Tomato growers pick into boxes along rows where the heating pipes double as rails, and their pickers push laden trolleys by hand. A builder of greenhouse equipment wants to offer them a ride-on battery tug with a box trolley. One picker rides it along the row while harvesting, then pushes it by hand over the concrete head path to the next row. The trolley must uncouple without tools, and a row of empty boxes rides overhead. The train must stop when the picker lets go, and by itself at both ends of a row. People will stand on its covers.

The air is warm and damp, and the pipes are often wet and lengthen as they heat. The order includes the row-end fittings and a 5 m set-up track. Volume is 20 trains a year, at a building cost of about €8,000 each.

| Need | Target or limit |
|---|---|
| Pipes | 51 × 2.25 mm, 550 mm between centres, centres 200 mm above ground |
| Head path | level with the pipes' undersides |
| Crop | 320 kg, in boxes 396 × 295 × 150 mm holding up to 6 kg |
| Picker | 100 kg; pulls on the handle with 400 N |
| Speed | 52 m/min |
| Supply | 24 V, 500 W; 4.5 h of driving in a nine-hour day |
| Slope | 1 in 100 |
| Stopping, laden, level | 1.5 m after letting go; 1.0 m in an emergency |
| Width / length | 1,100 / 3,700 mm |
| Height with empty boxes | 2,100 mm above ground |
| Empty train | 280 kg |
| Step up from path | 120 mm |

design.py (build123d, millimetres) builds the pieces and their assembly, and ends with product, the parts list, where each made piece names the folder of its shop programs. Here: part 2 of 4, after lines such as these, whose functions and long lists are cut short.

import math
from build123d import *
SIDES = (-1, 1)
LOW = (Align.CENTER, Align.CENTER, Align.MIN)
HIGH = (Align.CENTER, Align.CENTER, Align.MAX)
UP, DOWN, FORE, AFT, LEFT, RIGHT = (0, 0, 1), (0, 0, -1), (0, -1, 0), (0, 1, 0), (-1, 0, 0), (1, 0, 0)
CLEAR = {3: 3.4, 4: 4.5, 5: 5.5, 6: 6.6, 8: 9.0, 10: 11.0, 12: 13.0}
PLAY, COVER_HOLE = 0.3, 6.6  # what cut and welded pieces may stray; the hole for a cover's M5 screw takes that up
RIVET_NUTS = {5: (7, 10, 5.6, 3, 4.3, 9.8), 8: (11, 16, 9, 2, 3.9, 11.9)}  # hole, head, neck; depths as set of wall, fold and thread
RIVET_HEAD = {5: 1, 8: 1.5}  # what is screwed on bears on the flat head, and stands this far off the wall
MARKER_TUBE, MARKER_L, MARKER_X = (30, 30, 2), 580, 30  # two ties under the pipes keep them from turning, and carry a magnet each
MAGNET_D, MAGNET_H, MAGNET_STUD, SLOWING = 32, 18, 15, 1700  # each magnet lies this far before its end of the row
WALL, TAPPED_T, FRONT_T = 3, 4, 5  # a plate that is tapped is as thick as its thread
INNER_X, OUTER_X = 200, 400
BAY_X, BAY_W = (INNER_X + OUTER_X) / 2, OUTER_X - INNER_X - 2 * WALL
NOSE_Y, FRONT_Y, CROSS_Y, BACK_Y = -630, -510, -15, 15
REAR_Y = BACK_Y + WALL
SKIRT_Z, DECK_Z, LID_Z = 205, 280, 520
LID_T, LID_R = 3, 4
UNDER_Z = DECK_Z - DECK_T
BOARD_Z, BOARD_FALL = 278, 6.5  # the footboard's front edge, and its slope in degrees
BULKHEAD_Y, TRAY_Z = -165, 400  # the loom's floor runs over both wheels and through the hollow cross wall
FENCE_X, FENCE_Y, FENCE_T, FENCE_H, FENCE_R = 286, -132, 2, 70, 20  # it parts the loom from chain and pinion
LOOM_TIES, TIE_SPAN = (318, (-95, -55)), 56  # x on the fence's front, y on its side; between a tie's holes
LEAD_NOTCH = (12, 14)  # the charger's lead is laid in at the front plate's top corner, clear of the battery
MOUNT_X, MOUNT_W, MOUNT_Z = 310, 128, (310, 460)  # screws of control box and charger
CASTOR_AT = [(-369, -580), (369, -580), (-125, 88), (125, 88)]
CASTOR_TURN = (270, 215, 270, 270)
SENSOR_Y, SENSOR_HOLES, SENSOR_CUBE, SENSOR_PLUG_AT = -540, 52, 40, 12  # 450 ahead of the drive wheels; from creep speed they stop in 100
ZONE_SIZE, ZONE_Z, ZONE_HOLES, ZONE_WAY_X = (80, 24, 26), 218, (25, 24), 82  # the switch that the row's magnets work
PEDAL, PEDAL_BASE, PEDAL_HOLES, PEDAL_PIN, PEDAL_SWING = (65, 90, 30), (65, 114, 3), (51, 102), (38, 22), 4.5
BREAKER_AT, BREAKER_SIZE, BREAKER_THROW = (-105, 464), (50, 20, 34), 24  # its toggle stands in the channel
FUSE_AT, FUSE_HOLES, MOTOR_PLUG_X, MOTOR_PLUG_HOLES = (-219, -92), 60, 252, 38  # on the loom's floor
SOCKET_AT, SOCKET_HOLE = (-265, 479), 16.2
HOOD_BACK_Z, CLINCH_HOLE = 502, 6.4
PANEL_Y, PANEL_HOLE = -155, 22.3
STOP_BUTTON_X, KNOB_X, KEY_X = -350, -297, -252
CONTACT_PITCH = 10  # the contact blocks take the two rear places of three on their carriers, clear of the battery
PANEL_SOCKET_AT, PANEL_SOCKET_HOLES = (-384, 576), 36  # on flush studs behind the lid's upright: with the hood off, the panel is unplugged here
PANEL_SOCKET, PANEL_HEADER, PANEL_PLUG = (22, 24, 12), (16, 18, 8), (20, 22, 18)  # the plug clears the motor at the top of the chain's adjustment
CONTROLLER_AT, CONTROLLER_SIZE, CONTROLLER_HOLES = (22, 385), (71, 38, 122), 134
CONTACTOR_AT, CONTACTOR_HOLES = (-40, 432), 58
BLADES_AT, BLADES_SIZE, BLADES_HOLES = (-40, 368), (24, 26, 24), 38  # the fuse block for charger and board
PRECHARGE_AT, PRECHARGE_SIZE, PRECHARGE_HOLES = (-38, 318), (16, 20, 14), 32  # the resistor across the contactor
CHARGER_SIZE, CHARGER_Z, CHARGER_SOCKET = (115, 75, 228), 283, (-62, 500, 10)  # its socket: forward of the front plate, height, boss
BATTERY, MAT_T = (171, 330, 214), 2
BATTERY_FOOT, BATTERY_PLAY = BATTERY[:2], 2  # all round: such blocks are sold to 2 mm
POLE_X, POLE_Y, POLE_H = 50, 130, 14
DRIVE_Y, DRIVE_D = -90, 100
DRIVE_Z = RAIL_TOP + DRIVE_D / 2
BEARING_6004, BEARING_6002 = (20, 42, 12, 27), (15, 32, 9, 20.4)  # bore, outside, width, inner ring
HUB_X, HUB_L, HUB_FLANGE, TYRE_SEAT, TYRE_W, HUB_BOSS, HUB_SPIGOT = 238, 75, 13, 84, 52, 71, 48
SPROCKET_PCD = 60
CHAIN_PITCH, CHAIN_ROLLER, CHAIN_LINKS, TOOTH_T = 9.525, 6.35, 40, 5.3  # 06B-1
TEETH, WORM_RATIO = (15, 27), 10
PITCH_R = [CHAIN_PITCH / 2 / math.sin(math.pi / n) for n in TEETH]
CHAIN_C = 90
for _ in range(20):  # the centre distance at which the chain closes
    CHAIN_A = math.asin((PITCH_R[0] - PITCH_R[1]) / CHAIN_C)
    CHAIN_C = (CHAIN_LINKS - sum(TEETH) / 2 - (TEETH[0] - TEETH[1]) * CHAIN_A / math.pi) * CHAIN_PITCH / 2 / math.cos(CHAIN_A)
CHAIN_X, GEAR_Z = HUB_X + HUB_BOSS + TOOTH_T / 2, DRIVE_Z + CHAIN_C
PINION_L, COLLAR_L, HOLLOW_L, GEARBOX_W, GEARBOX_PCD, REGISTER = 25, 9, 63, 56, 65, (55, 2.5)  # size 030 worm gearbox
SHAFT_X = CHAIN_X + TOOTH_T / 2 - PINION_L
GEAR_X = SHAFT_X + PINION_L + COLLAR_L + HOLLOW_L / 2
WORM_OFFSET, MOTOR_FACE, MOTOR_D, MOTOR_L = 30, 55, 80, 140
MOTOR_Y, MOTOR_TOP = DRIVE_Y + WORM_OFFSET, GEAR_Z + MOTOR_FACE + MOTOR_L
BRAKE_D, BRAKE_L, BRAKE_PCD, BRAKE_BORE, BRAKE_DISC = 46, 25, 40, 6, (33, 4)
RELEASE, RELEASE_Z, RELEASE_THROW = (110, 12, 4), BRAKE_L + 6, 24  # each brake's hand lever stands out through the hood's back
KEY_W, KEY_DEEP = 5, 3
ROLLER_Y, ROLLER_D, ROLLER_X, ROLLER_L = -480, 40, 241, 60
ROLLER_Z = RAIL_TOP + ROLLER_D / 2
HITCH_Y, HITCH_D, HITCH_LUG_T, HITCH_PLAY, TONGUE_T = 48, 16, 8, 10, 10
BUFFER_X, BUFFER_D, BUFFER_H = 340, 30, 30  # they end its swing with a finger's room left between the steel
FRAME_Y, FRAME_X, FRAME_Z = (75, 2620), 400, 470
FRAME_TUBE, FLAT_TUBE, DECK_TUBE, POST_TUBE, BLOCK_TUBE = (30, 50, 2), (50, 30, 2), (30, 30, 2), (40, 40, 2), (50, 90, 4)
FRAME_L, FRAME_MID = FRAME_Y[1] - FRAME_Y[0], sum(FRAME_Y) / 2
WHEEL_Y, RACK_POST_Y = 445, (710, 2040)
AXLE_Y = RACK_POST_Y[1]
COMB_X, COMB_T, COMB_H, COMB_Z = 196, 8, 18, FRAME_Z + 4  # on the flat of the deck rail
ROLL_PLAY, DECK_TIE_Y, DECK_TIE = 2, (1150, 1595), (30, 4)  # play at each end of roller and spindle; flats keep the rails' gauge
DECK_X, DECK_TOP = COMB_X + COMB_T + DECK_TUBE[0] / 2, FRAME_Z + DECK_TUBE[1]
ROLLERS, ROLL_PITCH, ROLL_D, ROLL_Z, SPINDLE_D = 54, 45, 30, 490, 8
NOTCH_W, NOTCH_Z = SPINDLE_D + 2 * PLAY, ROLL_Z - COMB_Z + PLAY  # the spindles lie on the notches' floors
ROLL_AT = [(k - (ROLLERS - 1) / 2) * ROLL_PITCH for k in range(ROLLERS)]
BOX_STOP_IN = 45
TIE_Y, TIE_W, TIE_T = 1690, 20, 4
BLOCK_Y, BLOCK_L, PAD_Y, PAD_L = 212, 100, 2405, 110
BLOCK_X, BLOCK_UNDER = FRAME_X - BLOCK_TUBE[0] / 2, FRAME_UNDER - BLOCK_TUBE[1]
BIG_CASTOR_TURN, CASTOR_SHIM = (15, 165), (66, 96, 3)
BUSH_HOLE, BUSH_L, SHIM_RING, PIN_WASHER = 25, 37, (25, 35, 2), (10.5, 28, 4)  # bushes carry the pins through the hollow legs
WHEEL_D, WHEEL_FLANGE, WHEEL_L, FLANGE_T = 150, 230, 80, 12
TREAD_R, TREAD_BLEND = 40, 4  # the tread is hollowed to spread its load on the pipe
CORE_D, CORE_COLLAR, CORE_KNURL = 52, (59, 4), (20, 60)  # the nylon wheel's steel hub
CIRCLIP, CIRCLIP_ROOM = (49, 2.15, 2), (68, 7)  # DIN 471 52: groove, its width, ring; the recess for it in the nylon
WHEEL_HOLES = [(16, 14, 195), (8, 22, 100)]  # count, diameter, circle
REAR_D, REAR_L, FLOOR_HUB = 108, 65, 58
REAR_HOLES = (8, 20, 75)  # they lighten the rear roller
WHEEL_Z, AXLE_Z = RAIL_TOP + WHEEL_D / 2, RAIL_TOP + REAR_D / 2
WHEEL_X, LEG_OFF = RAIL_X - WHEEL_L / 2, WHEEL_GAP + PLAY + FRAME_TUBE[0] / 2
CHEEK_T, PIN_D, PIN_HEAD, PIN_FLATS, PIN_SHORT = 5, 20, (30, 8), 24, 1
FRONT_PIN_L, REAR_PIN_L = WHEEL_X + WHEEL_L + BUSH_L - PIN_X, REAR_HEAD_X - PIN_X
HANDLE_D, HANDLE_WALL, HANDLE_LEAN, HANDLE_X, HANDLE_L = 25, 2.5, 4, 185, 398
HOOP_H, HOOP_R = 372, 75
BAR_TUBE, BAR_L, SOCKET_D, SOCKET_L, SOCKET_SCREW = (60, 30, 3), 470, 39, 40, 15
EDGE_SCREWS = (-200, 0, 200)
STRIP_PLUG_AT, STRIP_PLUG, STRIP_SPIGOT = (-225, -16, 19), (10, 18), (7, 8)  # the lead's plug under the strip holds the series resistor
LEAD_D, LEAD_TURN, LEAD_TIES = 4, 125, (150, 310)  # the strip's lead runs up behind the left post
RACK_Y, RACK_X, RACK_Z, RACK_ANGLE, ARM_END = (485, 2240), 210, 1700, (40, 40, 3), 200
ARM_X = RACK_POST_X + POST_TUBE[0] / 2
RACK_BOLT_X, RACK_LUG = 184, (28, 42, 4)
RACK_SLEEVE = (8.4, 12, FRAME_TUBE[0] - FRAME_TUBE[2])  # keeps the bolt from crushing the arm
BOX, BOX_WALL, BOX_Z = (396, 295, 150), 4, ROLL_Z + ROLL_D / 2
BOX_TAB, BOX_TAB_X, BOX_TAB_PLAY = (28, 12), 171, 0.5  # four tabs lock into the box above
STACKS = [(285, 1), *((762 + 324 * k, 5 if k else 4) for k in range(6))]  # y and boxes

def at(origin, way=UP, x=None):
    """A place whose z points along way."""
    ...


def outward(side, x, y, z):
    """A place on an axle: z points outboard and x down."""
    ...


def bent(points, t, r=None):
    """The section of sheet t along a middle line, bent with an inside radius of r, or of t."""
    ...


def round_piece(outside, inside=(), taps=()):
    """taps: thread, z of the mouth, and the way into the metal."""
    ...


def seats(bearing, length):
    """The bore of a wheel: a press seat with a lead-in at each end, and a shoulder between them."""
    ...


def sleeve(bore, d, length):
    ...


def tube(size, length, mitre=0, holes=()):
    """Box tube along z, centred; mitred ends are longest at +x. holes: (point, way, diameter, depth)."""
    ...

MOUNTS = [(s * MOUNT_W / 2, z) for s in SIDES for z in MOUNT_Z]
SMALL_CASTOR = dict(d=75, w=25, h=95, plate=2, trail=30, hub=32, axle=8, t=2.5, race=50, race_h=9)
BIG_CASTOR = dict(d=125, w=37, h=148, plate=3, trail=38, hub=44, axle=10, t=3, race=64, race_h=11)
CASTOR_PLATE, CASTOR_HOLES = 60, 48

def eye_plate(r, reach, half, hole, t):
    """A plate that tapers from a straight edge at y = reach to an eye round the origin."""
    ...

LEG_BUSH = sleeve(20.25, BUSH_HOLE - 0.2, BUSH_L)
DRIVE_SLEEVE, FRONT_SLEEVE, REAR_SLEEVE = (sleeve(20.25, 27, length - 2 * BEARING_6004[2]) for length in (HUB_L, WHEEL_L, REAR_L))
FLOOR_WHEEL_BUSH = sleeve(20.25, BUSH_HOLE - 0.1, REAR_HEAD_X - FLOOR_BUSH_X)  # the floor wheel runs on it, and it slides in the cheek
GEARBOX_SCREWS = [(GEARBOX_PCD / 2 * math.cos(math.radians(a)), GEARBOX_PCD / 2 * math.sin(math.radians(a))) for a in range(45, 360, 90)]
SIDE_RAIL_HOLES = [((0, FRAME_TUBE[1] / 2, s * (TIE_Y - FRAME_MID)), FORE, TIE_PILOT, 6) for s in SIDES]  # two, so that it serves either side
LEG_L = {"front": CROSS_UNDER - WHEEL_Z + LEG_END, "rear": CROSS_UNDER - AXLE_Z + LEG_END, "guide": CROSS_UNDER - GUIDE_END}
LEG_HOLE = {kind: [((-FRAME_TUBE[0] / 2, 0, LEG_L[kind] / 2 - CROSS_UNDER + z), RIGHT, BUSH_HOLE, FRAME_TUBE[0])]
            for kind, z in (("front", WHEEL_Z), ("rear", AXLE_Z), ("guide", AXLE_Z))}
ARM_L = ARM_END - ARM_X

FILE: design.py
ARM_HOLES = [((k * FRAME_TUBE[0] / 2, 0, s * RACK_BOLT_X - (ARM_X + ARM_END) / 2), (-k, 0, 0), d, 4) for s in SIDES
             for k, d in zip(SIDES, (CLEAR[8], RACK_SLEEVE[1] + 0.3))]
END_HOLES = [((FRAME_TUBE[0] / 2, 0, s * BUFFER_X), LEFT, RIVET_NUTS[8][0], 6) for s in SIDES]  # at the far end they vent the frame
BLOCK_HOLE = [((0, BLOCK_TUBE[1] / 2, 0), FORE, CLEAR[12], 10)]
BAR_HOLES = [((-BAR_TUBE[0] / 2, 0, z), RIGHT, 2.8, 6) for z in EDGE_SCREWS]
MARKER_HOLE = [((0, MARKER_TUBE[1] / 2, MARKER_X), FORE, RIVET_NUTS[8][0], 6)]
# sawn box tubes: section, length along the middle, mitre, holes
TUBES = {
    "row_marker": (MARKER_TUBE, MARKER_L, 0, MARKER_HOLE),
    "side_rail": (FRAME_TUBE, FRAME_L - FRAME_TUBE[0], 45, SIDE_RAIL_HOLES),
    "end_tube": (FRAME_TUBE, 2 * FRAME_X - FRAME_TUBE[0], 45, END_HOLES),
    "cross_tube": (FLAT_TUBE, 2 * (FRAME_X - FRAME_TUBE[0]), 0, ()),
    "deck_rail": (DECK_TUBE, FRAME_L, 0, ()),
    "box_stop": (DECK_TUBE, 2 * DECK_X + DECK_TUBE[0], 0, ()),
    "front_leg": (FRAME_TUBE, LEG_L["front"], 0, LEG_HOLE["front"]),
    "rear_leg": (FRAME_TUBE, LEG_L["rear"], 0, LEG_HOLE["rear"]),
    "guide_leg": (FRAME_TUBE, LEG_L["guide"], 0, LEG_HOLE["guide"]),
    "castor_block": (BLOCK_TUBE, BLOCK_L, 0, BLOCK_HOLE),
    "rear_pad": (FLAT_TUBE, PAD_L, 0, ()),
    "rack_post": (POST_TUBE, RACK_Z - FRAME_Z, 0, ()),
    "rack_arm": (FRAME_TUBE, ARM_L, 0, ARM_HOLES),
    "control_bar": (BAR_TUBE, BAR_L, 0, BAR_HOLES),
}


def make_side_rail():
    return tube(*TUBES["side_rail"])


def make_end_tube():
    return tube(*TUBES["end_tube"])


def make_cross_tube():
    return tube(*TUBES["cross_tube"])


def make_deck_rail():
    return tube(*TUBES["deck_rail"])


def make_box_stop():
    return tube(*TUBES["box_stop"])


def make_front_leg():
    return tube(*TUBES["front_leg"])


def make_rear_leg():
    return tube(*TUBES["rear_leg"])


def make_guide_leg():
    return tube(*TUBES["guide_leg"])


def make_castor_block():
    return tube(*TUBES["castor_block"])


def make_rear_pad():
    return tube(*TUBES["rear_pad"])


def make_rack_post():
    return tube(*TUBES["rack_post"])


def make_rack_arm():
    return tube(*TUBES["rack_arm"])


def make_control_bar():
    return tube(*TUBES["control_bar"])


def make_roller_comb():
    with BuildPart() as comb:
        with BuildSketch(Plane.YZ):
            Rectangle(ROLLERS * ROLL_PITCH, COMB_H, align=(Align.CENTER, Align.MIN))
            with Locations(*[(y, NOTCH_Z + COMB_H / 2) for y in ROLL_AT]):
                SlotCenterToCenter(COMB_H, NOTCH_W, rotation=90, mode=Mode.SUBTRACT)
        extrude(amount=COMB_T / 2, both=True)
    return comb.part


def make_wheel_cheek():
    return eye_plate(24, FRAME_Z - 12 - AXLE_Z, 52, BUSH_HOLE + 0.2, CHEEK_T)


def make_deck_tie():
    with BuildPart() as tie:
        Box(2 * DECK_X + DECK_TUBE[0] / 2, *DECK_TIE, align=HIGH)
    return tie.part


def make_castor_shim():
    """It spreads the castor's load, and its thickness sets the castor's height."""
    with BuildPart() as shim:
        with BuildSketch():
            RectangleRounded(*CASTOR_SHIM[:2], 10)
            Circle(CLEAR[12] / 2, mode=Mode.SUBTRACT)
        extrude(amount=CASTOR_SHIM[2])
    return shim.part


def make_tie_bar():
    with BuildPart() as bar:
        with BuildSketch():
            RectangleRounded(2 * FRAME_X - 8, TIE_W, 3)
            with GridLocations(2 * FRAME_X - FRAME_TUBE[0], 1, 2, 1):
                Circle(CLEAR[5] / 2, mode=Mode.SUBTRACT)
        extrude(amount=TIE_T)
    return bar.part


def rack_angle(length):
    w, h, t = RACK_ANGLE
    with BuildPart() as angle:
        with BuildSketch():
            Polygon((0, 0), (w, 0), (w, t), (t, t), (t, h), (0, h), align=None)
        extrude(amount=length / 2 + 1, both=True)
        for end in SIDES:
            split(bisect_by=Plane((0, 0, end * length / 2), z_dir=(-1, 0, -end)))
    return angle.part


def make_rack_rail():
    return rack_angle(RACK_Y[1] - RACK_Y[0])


def make_rack_end():
    return rack_angle(2 * RACK_X)


def make_rack_lug():
    w, h, t = RACK_LUG
    with BuildPart() as lug:
        with BuildSketch() as outline:
            with Locations((0, FRAME_TUBE[1] / 2)):
                Rectangle(w, h, align=(Align.CENTER, Align.MAX))
            fillet(outline.vertices().group_by(Axis.Y)[0], 6)
            Circle(CLEAR[8] / 2, mode=Mode.SUBTRACT)
        extrude(amount=t)
    return lug.part


def make_handle_post():
    lean = math.radians(HANDLE_LEAN)
    with BuildPart() as post:
        with Locations((0, 0, HANDLE_L)):
            Cylinder(HANDLE_D / 2, HANDLE_L + 5, align=HIGH)
        Hole(HANDLE_D / 2 - HANDLE_WALL)
        split(bisect_by=Plane((0, 0, 0), z_dir=(0, math.sin(lean), math.cos(lean))))
    return post.part


def make_rear_handle():
    with BuildPart() as handle:
        with BuildLine(Plane.XZ):
            FilletPolyline((-DECK_X, 0), (-DECK_X, HOOP_H), (DECK_X, HOOP_H), (DECK_X, 0), radius=HOOP_R)
        with BuildSketch():
            with Locations((-DECK_X, 0)):
                Circle(HANDLE_D / 2)
                Circle(HANDLE_D / 2 - HANDLE_WALL, mode=Mode.SUBTRACT)
        sweep()
    return handle.part


BAR_SOCKET = sleeve(HANDLE_D + 2 * PLAY, SOCKET_D, SOCKET_L)


def make_bar_socket():
    with BuildPart() as socket:
        add(round_piece(*BAR_SOCKET))
        with Locations(at((0, 0, SOCKET_SCREW), AFT)):
            Cylinder(2.5, SOCKET_D, align=LOW, mode=Mode.SUBTRACT)
    return socket.part


WHEEL_HALF = [(WHEEL_FLANGE - 4, 0), (WHEEL_FLANGE, 2), (WHEEL_FLANGE, FLANGE_T - 3), (WHEEL_FLANGE - 20, FLANGE_T), (WHEEL_D + TREAD_R, FLANGE_T)]
CIRCLIP_Z = WHEEL_L - CIRCLIP_ROOM[1]
FLANGED_WHEEL = WHEEL_HALF + [(d, WHEEL_L - z) for d, z in WHEEL_HALF[::-1]], [
    (CORE_COLLAR[0] + 1, 0), (CORE_COLLAR[0] + 1, CORE_COLLAR[1]), (CORE_D - 0.1, CORE_COLLAR[1]), (CORE_D - 0.1, CIRCLIP_Z), (CIRCLIP_ROOM[0], CIRCLIP_Z),
    (CIRCLIP_ROOM[0], WHEEL_L)]
WHEEL_HUB = [(CORE_COLLAR[0] - 2, 0), (CORE_COLLAR[0], 1), CORE_COLLAR, (CORE_D, CORE_COLLAR[1]), (CORE_D, WHEEL_L - 1),
             (CORE_D - 2, WHEEL_L)], seats(BEARING_6004, WHEEL_L)
REAR_ROLLER = [(REAR_D + 26, 0), (REAR_D + 30, 2), (REAR_D + 30, 13), (REAR_D + 4, 16), (REAR_D, 18), (REAR_D, REAR_L - 2),
               (REAR_D - 4, REAR_L)], seats(BEARING_6004, REAR_L)


def make_flanged_wheel():
    with BuildPart() as wheel:
        add(round_piece(*FLANGED_WHEEL))
        with BuildSketch(Plane.XZ) as tread:
            with Locations((WHEEL_D / 2 + TREAD_R, WHEEL_L / 2)):
                Circle(TREAD_R)
                Rectangle(3 * TREAD_R, WHEEL_L - 2 * FLANGE_T, mode=Mode.INTERSECT)
            fillet(tread.vertices().sort_by(Axis.X)[:2], TREAD_BLEND)
        revolve(axis=Axis.Z, mode=Mode.SUBTRACT)
        for count, d, circle in WHEEL_HOLES:
            with PolarLocations(circle / 2, count):
                Hole(d / 2)
    return wheel.part


def make_wheel_hub():
    """Knurled in the middle and pressed into the nylon, which swells in the damp: collar and circlip hold it both ways."""
    with BuildPart() as hub:
        add(round_piece(*WHEEL_HUB))
        with BuildSketch(Plane.XY.offset(CIRCLIP_Z)):
            Circle(CORE_D)
            Circle(CIRCLIP[0] / 2, mode=Mode.SUBTRACT)
        extrude(amount=CIRCLIP[1], mode=Mode.SUBTRACT)
    return hub.part


def make_rear_roller():
    count, d, circle = REAR_HOLES
    with BuildPart() as roller:
        add(round_piece(*REAR_ROLLER))
        with PolarLocations(circle / 2, count):
            Hole(d / 2)
    return roller.part


def make_leg_bush():
    return round_piece(*LEG_BUSH)


def make_wheel_spacer():
    """It slides in the outer leg, so that the pin's bolt squeezes no tube."""
    return round_piece(*LEG_BUSH)


def make_front_sleeve():
    return round_piece(*FRONT_SLEEVE)


def make_rear_sleeve():
    return round_piece(*REAR_SLEEVE)


def make_floor_wheel_bush():
    return round_piece(*FLOOR_WHEEL_BUSH)


def pin_profile(length):
    head, high = PIN_HEAD
    return [(PIN_D - 3, 0), (PIN_D - 0.01, 3), (PIN_D - 0.01, length), (head, length), (head, length + high - 1), (head - 2, length + high)]


FRONT_PIN, REAR_PIN = pin_profile(FRONT_PIN_L), pin_profile(REAR_PIN_L)


def wheel_pin(profile):
    """Held by its flats, it is bolted up tight: spacer and inner rings are clamped to the bush that is welded in the inner leg."""
    with BuildPart() as pin:
        add(round_piece(profile, taps=[(10, 0, 1)]))
        for s in SIDES:
            split(bisect_by=Plane((0, s * PIN_FLATS / 2, 0), z_dir=(0, -s, 0)))
    return pin.part


def make_front_pin():
    return wheel_pin(FRONT_PIN)


def make_rear_pin():
    return wheel_pin(REAR_PIN)


# ---------------------------------------------------------------- bought: fasteners and fittings
HEADS = {"button": {4: (7.6, 2.2, 2.5), 5: (9.5, 2.75, 3), 6: (10.5, 3.3, 4), 8: (14, 4.4, 5)}, "cap": {3: (5.5, 3, 2.5), 4: (7, 4, 3), 5: (8.5, 5, 4)},
         "pan": {3.5: (6.6, 2.9, 2), 4.8: (9.1, 4, 3)}}
HEXAGONS = {6: (10, 4), 8: (13, 5.3), 10: (16, 6.4)}


def make_screw(kind, d, length):
    across, high, key = HEADS[kind][d]
    with BuildPart() as screw:
        Cylinder(d / 2, length, align=HIGH)
        Cylinder(across / 2, high, align=LOW)
        fillet(screw.edges().group_by(Axis.Z)[-1], {"button": 0.8, "cap": 0.1, "pan": 0.4}[kind] * high)
        with BuildSketch(Plane.XY.offset(high)):
            RegularPolygon(key / 2, 6, major_radius=False)
        extrude(amount=-0.55 * high, mode=Mode.SUBTRACT)
    return screw.part


def make_bolt(d, length):
    with BuildPart() as bolt:
        with BuildSketch():
            RegularPolygon(HEXAGONS[d][0] / 2, 6, major_radius=False)
        extrude(amount=HEXAGONS[d][1])
        Cylinder(d / 2, length, align=HIGH)
    return bolt.part


def make_set_screw(length):
    with BuildPart() as screw:
        Cylinder(2.5, length, align=HIGH)
        with BuildSketch():
            RegularPolygon(1.25, 6, major_radius=False)
        extrude(amount=-2.5, mode=Mode.SUBTRACT)
    return screw.part


def make_nut(d, across, high, collar=0):
    with BuildPart() as nut:
        with BuildSketch():
            RegularPolygon(across / 2, 6, major_radius=False)
        extrude(amount=high)
        if collar:
            Cylinder(0.46 * across, high + collar, align=LOW)
        Hole(d / 2)
    return nut.part


def make_ring(bore, d, high):
    with BuildPart() as ring:
        Cylinder(d / 2, high, align=LOW)
        Hole(bore / 2)
    return ring.part


def make_clinch_nut():
    return round_piece([(CLINCH_HOLE, -0.9), (CLINCH_HOLE, 0), (8.7, 0), (8.7, 2)], [(5, -0.9), (5, 2)])


def make_rivet_nut(d):
    """As set: its neck is folded to a collar behind the wall."""
    (hole, head, neck, wall, fold, end), top = RIVET_NUTS[d], RIVET_HEAD[d]
    body, collar = hole - 0.1, 1.35 * hole
    return round_piece([(body - 0.8, -end), (body, 0.4 - end), (body, -fold), (collar, -fold), (collar, -wall), (body, -wall), (body, 0), (head, 0), (head, top)],
                       [(d, -end), (d, -fold), (neck, -fold), (neck, top)])


BUFFER_PLATE, BUFFER_STUD = 2, 20


def make_buffer_plate(d):
    return round_piece([(6.5, -BUFFER_STUD), (8, 1 - BUFFER_STUD), (8, 0), (d, 0), (d, BUFFER_PLATE)])


def make_buffer_rubber(d, high):
    return round_piece([(d, BUFFER_PLATE), (d, high)])


def make_row_magnet():
    return round_piece([(8, -MAGNET_STUD), (8, 0), (MAGNET_D, 0), (MAGNET_D, MAGNET_H)])


def make_clinch_stud():
    return round_piece([(4, 0), (4, 14.5), (3.1, 15)])


def make_circlip():
    r, wide, lug, gap = CIRCLIP[0] / 2, 5, 7, 6.5
    with BuildPart() as ring:
        with BuildSketch():
            with Locations((0, 0.2 * wide)):
                Circle(r + 0.8 * wide)
            Rectangle(gap + 2 * wide, r + lug, align=(Align.CENTER, Align.MAX))
            Circle(r + lug, mode=Mode.INTERSECT)
            Circle(r, mode=Mode.SUBTRACT)
            Rectangle(gap, r + lug, align=(Align.CENTER, Align.MAX), mode=Mode.SUBTRACT)
            with Locations(*[(s * (gap + wide) / 2, -r - lug / 2) for s in SIDES]):
                Circle(1.25, mode=Mode.SUBTRACT)  # for the pliers
        extrude(amount=CIRCLIP[2])
    return ring.part


def make_inner_ring(bearing):
    bore, _, w, d = bearing
    return round_piece([(d, 0), (d, w)], [(bore + 0.8, 0), (bore, 0.4), (bore, w - 0.4), (bore + 0.8, w)])


def make_outer_ring(bearing):
    bore, d, w, inner = bearing
    return round_piece([(d - 0.8, 0), (d, 0.4), (d, w - 0.4), (d - 0.8, w)],
                       [(d - 6, 0), (d - 6, 0.3), (inner + 0.1, 0.3), (inner + 0.1, w - 0.3), (d - 6, w - 0.3), (d - 6, w)])


def make_key(length):
    with BuildPart() as key:
        with BuildSketch(Plane.YZ):
            SlotOverall(length, KEY_W, rotation=90)
        extrude(amount=KEY_W)
    return key.part


def make_r_clip():
    d, length = 3.2, 60
    grip, loop, bend, y = (HITCH_D + d) / 2 + 0.05, 2.4 * d, 2 * d, 3.2 * d
    x = math.sqrt((grip + bend) ** 2 - y ** 2)
    back = -x - math.sqrt((bend + loop) ** 2 - (y - loop) ** 2)
    f, g, tip = loop / (loop + bend), grip / (grip + bend), length + back - loop - d / 2
    with BuildPart() as clip:
        with BuildLine() as wire:
            Line((tip, 0), (back, 0))
            a = TangentArc((back, 0), (back + f * (-x - back), loop + f * (y - loop)), tangent=(-1, 0))
            b = TangentArc(a @ 1, (-g * x, g * y), tangent=a % 1)
            c = TangentArc(b @ 1, (g * x, g * y), tangent=b % 1)
            TangentArc(c @ 1, (x + 0.77 * bend, y - 0.64 * bend), tangent=c % 1)
        with BuildSketch(Plane((tip, 0, 0), z_dir=LEFT)):
            Circle(d / 2)
        sweep(path=wire.line)
    return clip.part


def make_tube_plug(size):
    w, h, wall = size
    with BuildPart() as plug:
        with BuildSketch():
            RectangleRounded(w, h, 2 * wall)
        extrude(amount=4)
        chamfer(plug.edges().group_by(Axis.Z)[-1], 1.5)
        with BuildSketch():
            RectangleRounded(w - 2 * wall, h - 2 * wall, wall)
            RectangleRounded(w - 4 * wall, h - 4 * wall, wall / 2, mode=Mode.SUBTRACT)
        extrude(amount=-8)
    return plug.part


def make_grommet(d, wall):
    """Snap bushing: barb below the wall, flange above it."""
    z = wall / 2
    return round_piece([(d - 1.5, -z - 3), (d + 0.8, -z), (d - 0.2, -z), (d - 0.2, z), (d + 4, z), (d + 4, z + 1.5)], [(d - 3, -z - 3), (d - 3, z + 1.5)])


def make_lead_grommet():
    """It drops into the notch, whose open corner is the origin; its lips lie on both faces of the plate."""
    w, h = LEAD_NOTCH
    with BuildPart() as grommet:
        for lip, start, thick in ((3, 0, 1.5), (0, 0, -FRONT_T), (3, -FRONT_T, -1.5)):
            with BuildSketch(Plane.XZ.offset(start)) as section:
                Rectangle(w + lip, h + lip, align=(Align.MIN, Align.MAX))
                fillet(section.vertices().group_by(Axis.X)[-1].sort_by(Axis.Y)[0], 3 + lip)
            extrude(amount=thick)
        with Locations(at((w / 2, 0, -h / 2), AFT)):
            Cylinder(3.6, 4 * FRONT_T, mode=Mode.SUBTRACT)
    return grommet.part


def make_edge_trim(t, length):
    """It is stuck over a sheet's edge, which lies at x = 0, where a lead passes it."""
    with BuildPart() as trim:
        with BuildSketch():
            with Locations((1.5, 0)):
                RectangleRounded(5, t + 2, 0.9)
            Rectangle(5, t, align=(Align.MIN, Align.CENTER), mode=Mode.SUBTRACT)
        extrude(amount=length / 2, both=True)
    return trim.part


LEAD_R = (HANDLE_D + LEAD_D) / 2 + 0.1


def make_cable_tie():
    """3.6 x 1.2 strap round the handle post, with the lead at +x."""
    with BuildPart() as tie:
        for out, mode in ((1.2, Mode.ADD), (0, Mode.SUBTRACT)):
            a, r, s = math.acos((HANDLE_D - LEAD_D - 0.2) / 2 / LEAD_R), HANDLE_D / 2 + out, LEAD_D / 2 + 0.1 + out
            x, y = math.cos(a), math.sin(a)
            with BuildSketch():
                with BuildLine():
                    ThreePointArc((r * x, r * y), (-r, 0), (r * x, -r * y))
                    Line((r * x, -r * y), (LEAD_R + s * x, -s * y))
                    ThreePointArc((LEAD_R + s * x, -s * y), (LEAD_R + s, 0), (LEAD_R + s * x, s * y))
                    Line((LEAD_R + s * x, s * y), (r * x, r * y))
                make_face()
            extrude(amount=1.8, both=True, mode=mode)
        with Locations((0, -HANDLE_D / 2 - 2.3, 0)):
            Box(6.4, 4.6, 6.2)  # ratchet head
    return tie.part


def make_loom_tie():
    """3.6 x 1.2 strap through two holes of the fence, whose face is x = 0, and round the loom at +x."""
    loom = 8.6
    with BuildPart() as tie:
        with BuildSketch():
            with Locations(((loom - FENCE_T) / 2, 0)):
                RectangleRounded(loom + FENCE_T + 2.4, TIE_SPAN + 1.2, 2.4)
                RectangleRounded(loom + FENCE_T, TIE_SPAN - 1.2, 1.2, mode=Mode.SUBTRACT)
        extrude(amount=1.8, both=True)
        with Locations((loom + 2.3, 0, 0)):
            Box(4.6, 6.4, 6.2)  # ratchet head
    return tie.part


# ---------------------------------------------------------------- bought: castors, wheels and rollers
def castor_head(c, stud=0):
    floor = c["plate"] + c["race_h"] + c["t"]
    with BuildPart() as head:
        if stud:
            Cylinder(c["race"] / 2, c["plate"], align=HIGH)
            Cylinder(6, stud, align=LOW)
        else:
            with BuildSketch():
                RectangleRounded(CASTOR_PLATE, CASTOR_PLATE, 6)
                with GridLocations(CASTOR_HOLES, CASTOR_HOLES, 2, 2):
                    Circle(3.15, mode=Mode.SUBTRACT)
            extrude(amount=-c["plate"])
        with Locations((0, 0, -c["plate"])):
            Cone(0.46 * c["race"], 0.4 * c["race"], 0.5 * c["race_h"] - 0.05, align=HIGH)  # upper ball race
        Cylinder(c["axle"] / 2 + 1, floor + 0.1, align=HIGH)  # king pin
        with Locations((0, 0, -floor - 0.1)):
            Cylinder(0.8 * c["axle"] + 1, 2, align=HIGH)
    return head.part


def castor_fork(c, guard=False, centring=False):
    """The wheel trails at -x."""
    top, axle, t, half = -c["plate"] - c["race_h"], c["d"] / 2 - c["h"], c["t"], c["hub"] / 2
    legs = bent([(-half - t / 2, -c["h"]), (-half - t / 2, top - t / 2), (half + t / 2, top - t / 2), (half + t / 2, -c["h"])], t)
    x, y, reach, r = -c["trail"], half + t / 2, c["d"] / 2 + 5, 1.3 * c["axle"]
    strap = bent([(x, -y), (x - reach, -y), (x - reach, y), (x, y)], t)
    with BuildPart() as fork:
        with BuildSketch(Plane.YZ):
            add(legs)
        extrude(amount=c["d"], both=True)
        with BuildSketch(Plane.XZ):
            Polygon((c["race"] / 2, top), (-c["race"] / 2 - 2, top), (x - r, axle), (x - r / 2, axle - r), (x + r / 2, axle - r),
                    (c["race"] / 2, top - c["race_h"]), align=None)
        extrude(amount=c["d"], both=True, mode=Mode.INTERSECT)
        if guard:  # foot guard round the tread
            with BuildSketch(Plane.XY.offset(axle)):
                add(strap)
            extrude(amount=8, both=True)
        if centring:  # barrel of the sprung plunger that bears on the king pin's heart cam
            with Locations(at((c["axle"], 0, top - t - 5), RIGHT)):
                Cylinder(6, c["race"] / 2, align=LOW)
        with Locations((0, 0, top)):
            Cone(c["race"] / 2, 0.46 * c["race"], 0.5 * c["race_h"], align=LOW)  # lower ball race
            Cylinder(c["axle"] / 2 + 1.1, 3 * c["race_h"], mode=Mode.SUBTRACT)
        with Locations(at((x, 0, axle), AFT)):
            Cylinder(c["axle"] / 2, c["hub"] + 2 * t)
        for s in SIDES:  # bolt head and nut
            with BuildSketch(Plane((x, s * (half + t), axle), RIGHT, (0, s, 0))):
                RegularPolygon(0.7 * c["axle"], 6, major_radius=False)
            extrude(amount=0.6 * c["axle"])
    return fork.part


def wheel_centre(d, w, hub, bore):
    half = [(bore + 12, hub / 2), (bore + 12, 4), (d - 12, 4), (d - 8, w / 2 - 1), (d, w / 2 - 1)]
    return round_piece([(a, -z) for a, z in half] + half[::-1], [(bore, -hub / 2), (bore, hub / 2)])


def wheel_tread(d, rim, w):
    with BuildPart() as tread:
        Cylinder(d / 2, w)
        fillet(tread.edges().filter_by(GeomType.CIRCLE), 0.2 * w)
        Hole(rim / 2)
    return tread.part


def make_deck_roller():
    end = COMB_X - ROLL_PLAY
    half = [(14, end), (14, end - 2.5), (ROLL_D, end - 2.5)]
    bore = [(SPINDLE_D + 0.1, end), (SPINDLE_D + 0.1, end - 15), (ROLL_D - 3.6, end - 15)]
    return round_piece([(d, -z) for d, z in half] + half[::-1], [(d, -z) for d, z in bore] + bore[::-1])


def make_roller_spindle():
    with BuildPart() as spindle:
        Cylinder(SPINDLE_D / 2, 2 * (COMB_X + COMB_T - ROLL_PLAY))
    return spindle.part


# ---------------------------------------------------------------- bought: gearmotor, sprockets and chain
def make_gearbox_housing():
    """The output axis is x; the worm stands upright behind it."""
    with BuildPart() as housing:
        with BuildSketch(Plane.YZ):
            with Locations((8.5, 0)):
                RectangleRounded(97, 80, 6)
        extrude(amount=GEARBOX_W / 2, both=True)
        for s in SIDES:
            face = Plane.YZ.offset(s * GEARBOX_W / 2)
            with BuildSketch(face):  # the cast pocket round each bearing boss
                with Locations((8.5, 0)):
                    RectangleRounded(89, 72, 4)
                Circle(38.5, mode=Mode.SUBTRACT)
            extrude(amount=-s * 8, mode=Mode.SUBTRACT)
            with BuildSketch(face):  # h8 register
                Circle(REGISTER[0] / 2)
            extrude(amount=s * REGISTER[1])
            with Locations(*[at((s * GEARBOX_W / 2, y, z), (s, 0, 0)) for y, z in GEARBOX_SCREWS]):
                Hole(3, 11)
        with Locations((0, WORM_OFFSET, MOTOR_FACE)):
            Cylinder(20, 20, align=HIGH)
            Cylinder(MOTOR_D / 2, 7, align=HIGH)  # IEC 56 B14 flange
            Hole(9.05, MOTOR_FACE + 30)
        with Locations(at((0, 0, 0), RIGHT)):
            Cylinder(23, 24, mode=Mode.SUBTRACT)
            Cylinder(12.55, 2 * GEARBOX_W, mode=Mode.SUBTRACT)
    return housing.part


def make_worm_wheel():
    half = [(25, HOLLOW_L / 2), (25, 11.9), (32, 11.9), (32, 8), (41.5, 8)]
    with BuildPart() as wheel:
        add(round_piece([(d, -z) for d, z in half] + half[::-1], [(15, -HOLLOW_L / 2), (14, 0.5 - HOLLOW_L / 2), (14, HOLLOW_L / 2)]))
        Box(9.3, KEY_W, HOLLOW_L, align=(Align.MIN, Align.CENTER, Align.CENTER), mode=Mode.SUBTRACT)
    return wheel.part


MOTOR_LEAD_Z, BRAKE_LEAD_Z = MOTOR_L - 16, 16


def make_motor_stator():
    with BuildPart() as stator:
        add(round_piece([(MOTOR_D, 0), (MOTOR_D, 12), (MOTOR_D - 3, 12), (MOTOR_D - 3, MOTOR_L - 32), (MOTOR_D, MOTOR_L - 32), (MOTOR_D, MOTOR_L)],
                        [(12.1, 0), (12.1, 12), (53, 12), (53, MOTOR_L - 12), (12.1, MOTOR_L - 12), (12.1, MOTOR_L)]))
        with Locations(at((MOTOR_D / 2 - 3, 0, MOTOR_LEAD_Z), RIGHT)):
            Cylinder(8, 13, align=LOW)  # cable gland
    return stator.part


def make_motor_rotor():
    """Worm, armature, commutator and the brake's shaft end."""
    return round_piece([(18, -MOTOR_FACE - 29.9), (18, -0.1), (12, -0.1), (12, 18), (52, 18), (52, MOTOR_L - 42), (28, MOTOR_L - 42), (28, MOTOR_L - 20),
                           (12, MOTOR_L - 20), (12, MOTOR_L), (BRAKE_BORE, MOTOR_L), (BRAKE_BORE, MOTOR_L + 10)])


def make_brake_body():
    low = BRAKE_DISC[1]
    with BuildPart() as body:
        add(round_piece([(BRAKE_D - 1, low), (BRAKE_D - 1, low + 2.5), (BRAKE_D, low + 2.5), (BRAKE_D, BRAKE_L - 0.5), (BRAKE_D - 1, BRAKE_L)],
                        [(15, low), (15, BRAKE_L)]))
        with PolarLocations(BRAKE_PCD / 2, 3, 60):
            Cylinder(2.4, BRAKE_L + 3, align=LOW)  # sleeves and screw heads
    return body.part


def make_brake_lever():
    """Its cam lifts the armature, latches there, and opens a switch in the coil's lead."""
    length, w, t = RELEASE
    with BuildPart() as lever:
        add(round_piece([(14.8, 12), (14.8, BRAKE_L), (22, BRAKE_L), (22, RELEASE_Z + t / 2)]))
        with BuildSketch(Plane.XY.offset(RELEASE_Z)):
            with Locations((length / 2, 0)):
                SlotOverall(length, w)
        extrude(amount=t / 2, both=True)
    return lever.part


def make_brake_disc():
    d, t = BRAKE_DISC
    return round_piece([(d, 0), (d, t), (10.5, t), (10.5, 8)], [(BRAKE_BORE, 0), (BRAKE_BORE, 8)])

def sprocket_teeth(n):
    """ISO 606 teeth for 06B chain, centred on z = 0, with a gap along +x."""
    p = CHAIN_PITCH / 2 / math.sin(math.pi / n)
    seat, flank, t, outer = 0.505 * CHAIN_ROLLER, 0.12 * CHAIN_ROLLER * (n + 2), math.radians(70 - 45 / n), p + 2
    end, centre = Vector(p - seat * math.cos(t), seat * math.sin(t)), Vector(p - (seat + flank) * math.cos(t), (seat + flank) * math.sin(t))
    r, far = outer + 0.3, centre.length
    turn = math.atan2(centre.Y, centre.X) - math.acos((far ** 2 + r ** 2 - flank ** 2) / (2 * far * r))
    tip = Vector(r * math.cos(turn), r * math.sin(turn))
    on = centre + ((end + tip) / 2 - centre).normalized() * flank
    with BuildSketch(mode=Mode.PRIVATE) as gap:
        with BuildLine():
            ThreePointArc(end, (p - seat, 0), (end.X, -end.Y))
            ThreePointArc((end.X, -end.Y), (on.X, -on.Y), (tip.X, -tip.Y))
            Polyline((tip.X, -tip.Y), (r + 1, -tip.Y), (r + 1, tip.Y), tip)
            ThreePointArc(tip, on, end)
        make_face()
    with BuildPart(mode=Mode.PRIVATE) as disc:
        with BuildSketch():
            Circle(outer)
            with PolarLocations(0, n):
                add(gap.sketch, mode=Mode.SUBTRACT)
        extrude(amount=TOOTH_T / 2, both=True)
    return disc.part


PINION_SCREW = 12.5


def make_gearbox_sprocket():
    with BuildPart() as sprocket:
        add(sprocket_teeth(TEETH[0]))
        with Locations((0, 0, -TOOTH_T / 2)):
            Cylinder(17, PINION_L, align=LOW)
        with Locations(at((0, 0, -TOOTH_T / 2), DOWN)):
            CounterSinkHole(7.5, 8, counter_sink_angle=90)
        Box(9.8, KEY_W, 3 * PINION_L, align=(Align.MIN, Align.CENTER, Align.CENTER), mode=Mode.SUBTRACT)
        with Locations(at((0, 0, PINION_SCREW), RIGHT)):
            Cylinder(2.5, 20, align=LOW, mode=Mode.SUBTRACT)
    return sprocket.part


def make_wheel_sprocket():
    with BuildPart() as sprocket:
        add(sprocket_teeth(TEETH[1]))
        with Locations(at((0, 0, -TOOTH_T / 2), DOWN)):
            CounterSinkHole(HUB_SPIGOT / 2, HUB_SPIGOT / 2 + 0.5, counter_sink_angle=90)
        with PolarLocations(SPROCKET_PCD / 2, 4):
            Hole(CLEAR[5] / 2)
    return sprocket.part


CHAIN_RUN = CHAIN_C * math.cos(CHAIN_A) / CHAIN_PITCH
PHASE = (90 - math.degrees(CHAIN_A), 90 - math.degrees(CHAIN_A) - (math.ceil(CHAIN_RUN) - CHAIN_RUN) * 360 / TEETH[1])  # where a roller sits on each sprocket


def chain_places():
    """Each link's middle, clockwise from the gearbox's sprocket at the origin to the wheel's at +x."""
    (r1, r2), a, run = PITCH_R, CHAIN_A, CHAIN_RUN
    wrap, pins = TEETH[1] * (0.5 - a / math.pi), []
    for s in range(CHAIN_LINKS):
        if s < run:
            pins.append(Vector(r1 * math.sin(a), r1 * math.cos(a)) + Vector(math.cos(a), -math.sin(a)) * s * CHAIN_PITCH)
        elif s < run + wrap:
            pins.append(Vector(CHAIN_C, 0) + Vector(0, r2).rotate(Axis.Z, -math.degrees(a) - (s - run) * 360 / TEETH[1]))
        elif s < 2 * run + wrap:
            pins.append(Vector(CHAIN_C + r2 * math.sin(a), -r2 * math.cos(a)) - Vector(math.cos(a), math.sin(a)) * (s - run - wrap) * CHAIN_PITCH)
        else:
            pins.append(Vector(0, -r1).rotate(Axis.Z, math.degrees(a) - (s - 2 * run - wrap) * 360 / TEETH[0]))
    return [Location((p + q) / 2, (0, 0, math.degrees(math.atan2(q.Y - p.Y, q.X - p.X)))) for p, q in zip(pins, pins[1:] + pins[:1])]


def make_chain():
    links = chain_places()
    with BuildPart() as chain:
        for places, inner, outer in ((links[::2], 2.86, 4.3), (links[1::2], 4.3, 5.4)):
            for s in SIDES:
                with BuildSketch(Plane.XY.offset(s * inner)):
                    with Locations(*places):
                        SlotCenterToCenter(CHAIN_PITCH, 8.26 if inner < 4 else 8)
                extrude(amount=s * (outer - inner))
        with Locations(*[link * Pos(s * CHAIN_PITCH / 2, 0) for link in links[::2] for s in SIDES]):
            Cylinder(CHAIN_ROLLER / 2 - 0.05, 5.72)
            Cylinder(1.64, 13.5)
    return chain.part


# ---------------------------------------------------------------- bought: electrics
def make_battery():
    h = BATTERY[2]
    with BuildPart() as battery:
        with BuildSketch():
            RectangleRounded(*BATTERY_FOOT, 6)
        extrude(amount=h)
        with Locations(*[(s * POLE_X, POLE_Y, h) for s in SIDES]):
            Cylinder(12, POLE_H, align=LOW)  # M8 poles under their boots
    return battery.part


def eared(size, holes, ear=4):
    """An electric unit on z = 0 with a screw ear at each end along y."""
    with BuildPart(mode=Mode.PRIVATE) as unit:
        with BuildSketch():
            RectangleRounded(size[0], size[1], 3)
        extrude(amount=size[2])
        chamfer(unit.edges().group_by(Axis.Z)[-1], 1.5)
        with BuildSketch():
            SlotCenterToCenter(holes, 12, rotation=90)
            with GridLocations(1, holes, 1, 2):
                Circle(CLEAR[4] / 2, mode=Mode.SUBTRACT)
        extrude(amount=ear)
    return unit.part


def make_controller():
    w, deep, h = CONTROLLER_SIZE
    with BuildPart() as controller:
        add(eared((w, h, deep), CONTROLLER_HOLES))
        with Locations((0, 0, deep)), GridLocations(8, 1, 7, 1):
            Box(4, h - 20, 8, mode=Mode.SUBTRACT)  # cooling fins
    return controller.part


def make_contactor():
    with BuildPart() as contactor:
        add(eared((36, 46, 40), CONTACTOR_HOLES))
        with Locations((0, 0, 40)), GridLocations(18, 1, 2, 1):
            Cylinder(5, 12, align=LOW)  # main studs with their nuts
    return contactor.part


def make_precharge_resistor():
    return eared(PRECHARGE_SIZE, PRECHARGE_HOLES)


FUSE_STUDS, FUSE_H = 26, 36


def make_fuse():
    with BuildPart() as fuse:
        add(eared((26, 48, 22), FUSE_HOLES))
        with Locations((0, 0, 22)):
            Box(12, 14, 8, align=LOW)
            with GridLocations(1, FUSE_STUDS, 1, 2):
                Cylinder(5, FUSE_H - 22, align=LOW)  # studs under their boots
    return fuse.part


def make_fuse_block():
    with BuildPart() as block:
        add(eared(BLADES_SIZE, BLADES_HOLES))
        with Locations((5, 0, BLADES_SIZE[2])), GridLocations(1, 10, 1, 2):
            Box(11, 4, 4, align=LOW)  # blade fuses
    return block.part


BREAKER_STUDS, BREAKER_STUD_AT, BREAKER_PIVOT = 30, 28, 5


def make_breaker():
    """z = 0 is the wall's face in the channel; its studs point to -y."""
    with BuildPart() as breaker:
        with Locations((0, 0, -WALL)):
            Box(*BREAKER_SIZE, align=HIGH)
        add(round_piece([(12, -WALL), (12, 8)], [(0, -WALL), (0, 0), (7.2, 0), (7.2, 8)]))
        with Locations(*[at((s * BREAKER_STUDS / 2, -BREAKER_SIZE[1] / 2, -BREAKER_STUD_AT), FORE) for s in SIDES]):
            Cylinder(5, 12, align=LOW)
    return breaker.part


def make_breaker_toggle():
    with BuildPart() as toggle:
        Sphere(3.5)
        Cone(1.5, 2.4, 17, align=LOW)
    return toggle.part


STUB_D, STUB_L, M8_PLUG_L = 8, 8, 28  # M8 A socket on a sensor or switch, and its moulded plug from the socket's foot


def make_sensor_plug():
    return round_piece([(10, 2), (10, 18), (8, M8_PLUG_L)], [(STUB_D, 2), (STUB_D, STUB_L), (0, STUB_L), (0, M8_PLUG_L)])


def make_rail_sensor():
    with BuildPart() as sensor:
        add(eared((SENSOR_CUBE,) * 3, SENSOR_HOLES))
        with Locations((SENSOR_PLUG_AT, 0, 0)):
            Cylinder(STUB_D / 2, STUB_L, align=HIGH)
    return sensor.part


ZONE_SOCKET = at((ZONE_SIZE[0] / 2, 0, ZONE_SIZE[2] / 2), RIGHT)


def make_zone_switch():
    """It looks along +y; its plate rises along -y."""
    with BuildPart() as switch:
        Box(*ZONE_SIZE, align=LOW)
        with BuildSketch():
            Rectangle(ZONE_SIZE[0], ZONE_HOLES[1] + 8, align=(Align.CENTER, Align.MAX))
            with Locations(*[(s * ZONE_HOLES[0], -ZONE_HOLES[1]) for s in SIDES]):
                Circle(COVER_HOLE / 2, mode=Mode.SUBTRACT)
        extrude(amount=2)
        with Locations(ZONE_SOCKET):
            Cylinder(STUB_D / 2, STUB_L, align=LOW)
    return switch.part


PEDAL_SOCKET, PEDAL_HINGE = at((0, PEDAL[1] / 2 - 3, 11.5), AFT), at((0, *PEDAL_PIN), RIGHT)
M12_THREAD, M12_PLUG_L = (4, 12), 40


def make_foot_switch_base():
    w, length, h = PEDAL
    with BuildPart() as base:
        with BuildSketch():
            RectangleRounded(*PEDAL_BASE[:2], 6)
            with GridLocations(*PEDAL_HOLES, 2, 2):
                Circle(CLEAR[4] / 2, mode=Mode.SUBTRACT)
        extrude(amount=PEDAL_BASE[2])
        with Locations((0, 1, 0)):
            Box(w - 7, length - 8, h - 11, align=LOW)  # the switch's housing, under the pedal
        with Locations((0, PEDAL_PIN[0], 0)):
            Box(w - 16, 7, h - 5, align=LOW)
        with Locations(PEDAL_HINGE):
            Cylinder(2, w - 1)
        with Locations(PEDAL_SOCKET):
            Cylinder(6, M12_THREAD[1], align=LOW)
    return base.part


def make_pedal_plug():
    low, high = M12_THREAD
    return round_piece([(15, low), (15, 26), (9, M12_PLUG_L)], [(12, low), (12, high), (0, high), (0, M12_PLUG_L)])


def make_foot_switch_pedal():
    w, length, h = PEDAL
    with BuildPart() as pedal:
        with BuildSketch(Plane.XY.offset(h - 15)):
            RectangleRounded(w, length, 5)
        extrude(amount=14)
        fillet(pedal.edges().group_by(Axis.Z)[-1], 2)
        with Locations((0, 2.5, h - 15)):
            Box(w - 5, length, 11, align=LOW, mode=Mode.SUBTRACT)
        with Locations((0, -length / 8, h - 1)), GridLocations(1, length / 12, 1, 7):
            Box(w - 14, 2.5, 1, align=LOW)  # grip ribs
        with Locations(PEDAL_HINGE):
            Cylinder(2.1, w + 1, mode=Mode.SUBTRACT)
    return pedal.part


MOTOR_SOCKET, M23_THREAD, MOTOR_PLUG_TOP = (26, 26, 24), (26, 34), 80


def make_motor_socket():
    with BuildPart() as socket:
        add(eared(MOTOR_SOCKET, MOTOR_PLUG_HOLES))
        Cylinder(11.5, M23_THREAD[1], align=LOW)
    return socket.part


def make_motor_plug():
    low, high = M23_THREAD
    return round_piece([(27, low), (27, 44), (24, 44), (24, 66), (15, MOTOR_PLUG_TOP)], [(23, low), (23, high), (0, high), (0, MOTOR_PLUG_TOP)])


CHARGER_RIVETS = [at((0, -10, CHARGER_Z + z), RIGHT) for z in (20, CHARGER_SIZE[2] - 20)]
CHARGER_OUTLET = at((3 - CHARGER_SIZE[0] / 2 - CHARGER_SOCKET[2], *CHARGER_SOCKET[:2]), LEFT, UP)


def make_charger_body():
    w, deep, h = CHARGER_SIZE
    with BuildPart() as body:
        with Locations((0, -deep / 2, CHARGER_Z)):
            Box(w - 12, deep - 4, h, align=LOW)
        fillet(body.edges().filter_by(Axis.X).group_by(Axis.Y)[0], 5)
        with Locations((0, -deep / 2, CHARGER_Z + h)), GridLocations(9, 1, 7, 1):
            Box(4, 30, 4, mode=Mode.SUBTRACT)  # vent slots
        with Locations(*CHARGER_RIVETS):
            Cylinder(2.5, w + 1)
    return body.part


def make_charger_frame():
    """Ribbed side profiles on the wall plate."""
    w, deep, h = CHARGER_SIZE
    with BuildPart() as frame:
        with BuildSketch(Plane.XY.offset(CHARGER_Z)):
            with Locations((0, -deep / 2)):
                RectangleRounded(w, deep, 4)
            with Locations((0, -1)):
                Rectangle(MOUNT_W + 16, 2)
            with Locations((0, -deep / 2 - 2)):
                Rectangle(w - 12, deep, mode=Mode.SUBTRACT)
            with Locations((0, -deep / 2 - 12)), GridLocations(w, 9, 2, 5):
                Rectangle(4, 4, mode=Mode.SUBTRACT)
        extrude(amount=h)
        with Locations(*[at((x, 0, z), AFT) for x, z in MOUNTS]):
            Cylinder(CLEAR[5] / 2, 5, mode=Mode.SUBTRACT)
        with Locations(*CHARGER_RIVETS):
            Cylinder(2.5, w, mode=Mode.SUBTRACT)
        with Locations(CHARGER_OUTLET):  # M12 socket on its boss
            add(round_piece([(20, -CHARGER_SOCKET[2]), (20, 3), (12, 3), (12, 12)]))
    return frame.part


PLUG_D, PLUG_L, PLUG_AT = 39, 62, (235, -420)


def make_mains_plug():
    """CEE 7/7; the pins point to -z."""
    with BuildPart() as plug:
        add(round_piece([(36.8, 0), (36.8, 17.5), (PLUG_D, 17.5), (PLUG_D, 26), (20, 40), (13, 40), (10, PLUG_L)]))
        with GridLocations(19, 1, 2, 1):
            Cylinder(2.4, 19, align=HIGH)
    return plug.part


def make_switch_nut():
    with BuildPart() as nut:
        Cylinder(14.5, 6, align=HIGH)
        with PolarLocations(14.5, 12):
            Cylinder(1.4, 6, align=HIGH, mode=Mode.SUBTRACT)
        Hole(11)
    return nut.part


def make_switch_contacts():
    with BuildPart() as contacts:
        Box(29.5, 29.5, 6, align=HIGH)
        with Locations((0, 0), (0, CONTACT_PITCH)):
            Box(38, CONTACT_PITCH - 0.3, 32, align=HIGH)
    return contacts.part


def make_panel_socket():
    with BuildPart() as socket:
        add(eared(PANEL_SOCKET, PANEL_SOCKET_HOLES))
        with Locations((0, 0, PANEL_SOCKET[2])):
            Box(*PANEL_HEADER, align=LOW)
    return socket.part


def make_panel_plug():
    with BuildPart() as plug:
        Box(*PANEL_PLUG, align=LOW)
        chamfer(plug.edges().group_by(Axis.Z)[-1], 1.5)
        Box(PANEL_HEADER[0] - 0.04, *PANEL_HEADER[1:], align=LOW, mode=Mode.SUBTRACT)
    return plug.part


SWITCH_NECK = 14


def switch_body(collar, bore):
    return round_piece([(22, -SWITCH_NECK), (22, 0), (29.5, 0), (29.5, collar - 1.2), (27, collar)],
                       [(0, -SWITCH_NECK), (0, collar - 6), (bore, collar - 6), (bore, collar)])


def make_stop_body():
    return switch_body(11, 18.2)


def make_stop_head():
    with BuildPart() as head:
        with Locations((0, 0, 19)):
            Cylinder(20, 15, align=LOW)
        fillet(head.edges().group_by(Axis.Z)[-1], 9)
        with Locations((0, 0, 10)):
            Cylinder(9, 10, align=LOW)
    return head.part


def make_key_body():
    return switch_body(8, 19.2)


def make_key_lock():
    with BuildPart() as lock:
        with Locations((0, 0, 2)):
            Cylinder(9.5, 8, align=LOW)
        with BuildSketch(Plane.XZ):
            with Locations((0, 18)):
                RectangleRounded(26, 18, 6)
                Circle(2.5, mode=Mode.SUBTRACT)
        extrude(amount=2.5, both=True)
    return lock.part


POT_H, POT_HEADER, POT_PLUG = 10, (7.5, 3, 5), (10, 5.5, 9)


def make_pot_body():
    with BuildPart() as body:
        add(round_piece([(16.5, -POT_H), (16.5, 0), (7, 0), (7, 7)], [(0, -POT_H), (0, -1.5), (6.1, -1.5), (6.1, 7)]))
        with Locations((0, 0, -POT_H)):
            Box(*POT_HEADER, align=HIGH)
    return body.part


def make_pot_plug():
    with BuildPart() as plug:
        Box(*POT_PLUG, align=HIGH)
        Box(POT_HEADER[0] - 0.04, *POT_HEADER[1:], align=HIGH, mode=Mode.SUBTRACT)
    return plug.part


def make_pot_shaft():
    with BuildPart() as shaft:
        with Locations((0, 0, -1.5)):
            Cylinder(3, 20, align=LOW)
    return shaft.part


def make_knob():
    with BuildPart() as knob:
        add(round_piece([(22, 5), (22, 8), (18, 9), (17, 21)], [(14, 5), (14, 8), (6, 8), (6, 18.5), (0, 18.5), (0, 21)]))
        with Locations((0, 6, 21)):
            Box(0.8, 8, 1, mode=Mode.SUBTRACT)  # pointer
    return knob.part


def make_signal_socket():
    """Fitted from inside, so that it stays on the loom; z = 0 is the wall's outer face."""
    return round_piece([(12, -12), (12, -WALL - 3), (20, -WALL - 3), (20, -WALL), (16, -WALL), (16, 3), (12, 3), (12, 12)])


def make_signal_plug():
    """M12, angled: the lead leaves along +y."""
    with BuildPart() as plug:
        add(round_piece([(15, 4), (15, 16), (13, 16), (13, 32)], [(12, 4), (12, 12), (0, 12), (0, 32)]))
        with Locations(at((0, 0, 25), AFT)):
            Cylinder(5, 24, align=LOW)
    return plug.part


def make_edge_rail():
    """C rail of the handle strip; it lies on z = 0 and runs along x."""
    with BuildPart() as rail:
        with BuildSketch(Plane.YZ):
            Polygon((-15, 0), (15, 0), (15, 10), (8, 10), (8, 8), (13, 8), (13, 2), (-13, 2), (-13, 8), (-8, 8), (-8, 10), (-15, 10), align=None)
        extrude(amount=BAR_L / 2, both=True)
        with Locations(*[(x, 0, 2) for x in EDGE_SCREWS]):
            Hole(1.9, 2)
    return rail.part


STRIP_SOCKET = at(STRIP_PLUG_AT, FORE)


def make_edge_rubber():
    with BuildPart() as rubber:
        with BuildSketch(Plane.YZ) as section:
            Polygon((-13, 5.5), (13, 5.5), (13, 8), (8, 8), (8, 10), (16, 10), (16, 42), (-16, 42), (-16, 10), (-8, 10), (-8, 8), (-13, 8), align=None)
            fillet(section.vertices().group_by(Axis.Y)[-1], 15)
        extrude(amount=BAR_L / 2 + 5, both=True)
        with Locations(STRIP_SOCKET):
            Hole(STRIP_SPIGOT[0] / 2 - 0.04, STRIP_SPIGOT[1])
    return rubber.part


def make_strip_resistor():
    (d, length), (spigot, deep) = STRIP_PLUG, STRIP_SPIGOT
    return round_piece([(spigot - 1, -deep), (spigot, 0.5 - deep), (spigot, 0), (d, 0), (d, length - 5), (LEAD_D + 2, length)])


# ---------------------------------------------------------------- the load
def make_tomato_box():
    w, deep, h = BOX
    with BuildPart() as box:
        Box(w, deep, h, align=LOW)
        with Locations((0, 0, BOX_WALL)):
            Box(w - 2 * BOX_WALL, deep - 2 * BOX_WALL, h, align=LOW, mode=Mode.SUBTRACT)
        for plane, wide, low in ((Plane.XZ, 300, 48), (Plane.YZ, 170, 38)):  # windows
            with BuildSketch(plane):
                with Locations((0, h)):
                    RectangleRounded(wide, 2 * low, 18)
            extrude(amount=w, both=True, mode=Mode.SUBTRACT)
        for s in SIDES:
            wall = Plane.XZ.offset(s * deep / 2)
            with BuildSketch(wall):  # stacking tabs
                with Locations((0, h)), GridLocations(2 * BOX_TAB_X, 1, 2, 1):
                    Trapezoid(*BOX_TAB, 70, align=(Align.CENTER, Align.MIN))
            extrude(amount=-s * BOX_WALL)
            with BuildSketch(wall):  # and the slots for those of the box below
                with GridLocations(2 * BOX_TAB_X, 1, 2, 1):
                    Rectangle(BOX_TAB[0] + 2 * BOX_TAB_PLAY, BOX_TAB[1] + BOX_TAB_PLAY, align=(Align.CENTER, Align.MIN))
            extrude(amount=-s * (BOX_WALL + BOX_TAB_PLAY), mode=Mode.SUBTRACT)
    return box.part


def make_tomatoes():
    with BuildPart() as tomatoes:
        Box(BOX[0] - 16, BOX[1] - 16, 92, align=LOW)
        with Locations((0, 0, 100)), GridLocations(75, 69, 5, 4):
            Sphere(33.5)
    return tomatoes.part


if __name__ == "__main__":
    # places
    footboard = Location((0, NOSE_Y, BOARD_Z), (-BOARD_FALL, 0, 0))
    bays = [Pos(s * BAY_X, 0, 0) for s in SIDES]
    case, charger = (Pos(s * MOUNT_X, FRONT_Y, 0) for s in SIDES)
    hubs = [outward(s, HUB_X, DRIVE_Y, DRIVE_Z) * Rot(0, 0, PHASE[1]) for s in SIDES]
    shafts = [outward(s, SHAFT_X, DRIVE_Y, GEAR_Z) * Rot(0, 0, PHASE[0]) for s in SIDES]
    pinions = [p * Pos(0, 0, PINION_L - TOOTH_T / 2) * Rot(180, 0, 0) for p in shafts]
    motors = [Location((s * GEAR_X, MOTOR_Y, GEAR_Z + MOTOR_FACE), (0, 0, 90 + 90 * s)) for s in SIDES]
    releases = [Location((s * GEAR_X, MOTOR_Y, MOTOR_TOP), (0, 0, 90 - RELEASE_THROW / 2)) for s in SIDES]
    motor_sockets = [Pos(s * MOTOR_PLUG_X, MOTOR_Y, TRAY_Z) for s in SIDES]
    rollers = [outward(s, ROLLER_X, ROLLER_Y, ROLLER_Z) for s in SIDES]
    wheels = [outward(s, WHEEL_X, WHEEL_Y, WHEEL_Z) for s in SIDES]
    rears = [outward(s, WHEEL_X, AXLE_Y, AXLE_Z) for s in SIDES]
    floor_wheels = [outward(s, FRAME_X - 3 - FLOOR_HUB / 2, AXLE_Y, AXLE_Z) for s in SIDES]
    large_seats = [p * Pos(0, 0, z) for places, length in ((hubs, HUB_L), (wheels, WHEEL_L), (rears, REAR_L)) for p in places
                   for z in (0, length - BEARING_6004[2])]
    small_seats = [p * Pos(0, 0, z) for p in rollers for z in (0, ROLLER_L - BEARING_6002[2])]
    forks = [Location((x, y, UNDER_Z), (0, 0, a)) for (x, y), a in zip(CASTOR_AT, CASTOR_TURN)]
    big_forks = [Location((s * BLOCK_X, BLOCK_Y, BLOCK_UNDER - CASTOR_SHIM[2]), (0, 0, a)) for s, a in zip(SIDES, BIG_CASTOR_TURN)]
    castor_wheels, big_wheels = ([p * at((-c["trail"], 0, c["d"] / 2 - c["h"]), AFT) for p in places]
        for places, c in ((forks, SMALL_CASTOR), (big_forks, BIG_CASTOR)))
    deck_rollers = [at((0, FRAME_MID + y, ROLL_Z), RIGHT) for y in ROLL_AT]
    handle = Location((0, FRAME_Y[0] + FRAME_TUBE[0] / 2, FRAME_Z), (HANDLE_LEAN, 0, 0))
    bar = handle * Pos(0, 0, HANDLE_L + BAR_TUBE[1] / 2)
    edge = bar * at((0, -BAR_TUBE[0] / 2, 0), FORE)
    sockets = [handle * Pos(s * HANDLE_X, 0, HANDLE_L - SOCKET_L) for s in SIDES]
    box_stop_y = (FRAME_Y[0] + BOX_STOP_IN, FRAME_Y[1] - BOX_STOP_IN)
    arm_z = RACK_Z - FRAME_TUBE[1] / 2
    rack_bolts = [(s * RACK_BOLT_X, y, arm_z) for y in RACK_POST_Y for s in SIDES]
    boxes = [Pos(0, y, BOX_Z + k * BOX[2]) for y, count in STACKS for k in range(count)]
    stop_button, key_switch, knob = Pos(STOP_BUTTON_X, PANEL_Y, LID_Z + 1), Pos(KEY_X, PANEL_Y, LID_Z), Pos(KNOB_X, PANEL_Y, LID_Z - LID_T)
    socket = at((SOCKET_AT[0], REAR_Y, SOCKET_AT[1]), AFT, LEFT)
    mains_plug = at((*PLUG_AT, LID_Z + PLUG_D / 2), FORE)
    walls = [(s, x, way) for s in SIDES for x, way in ((INNER_X, -s), (OUTER_X, s))]
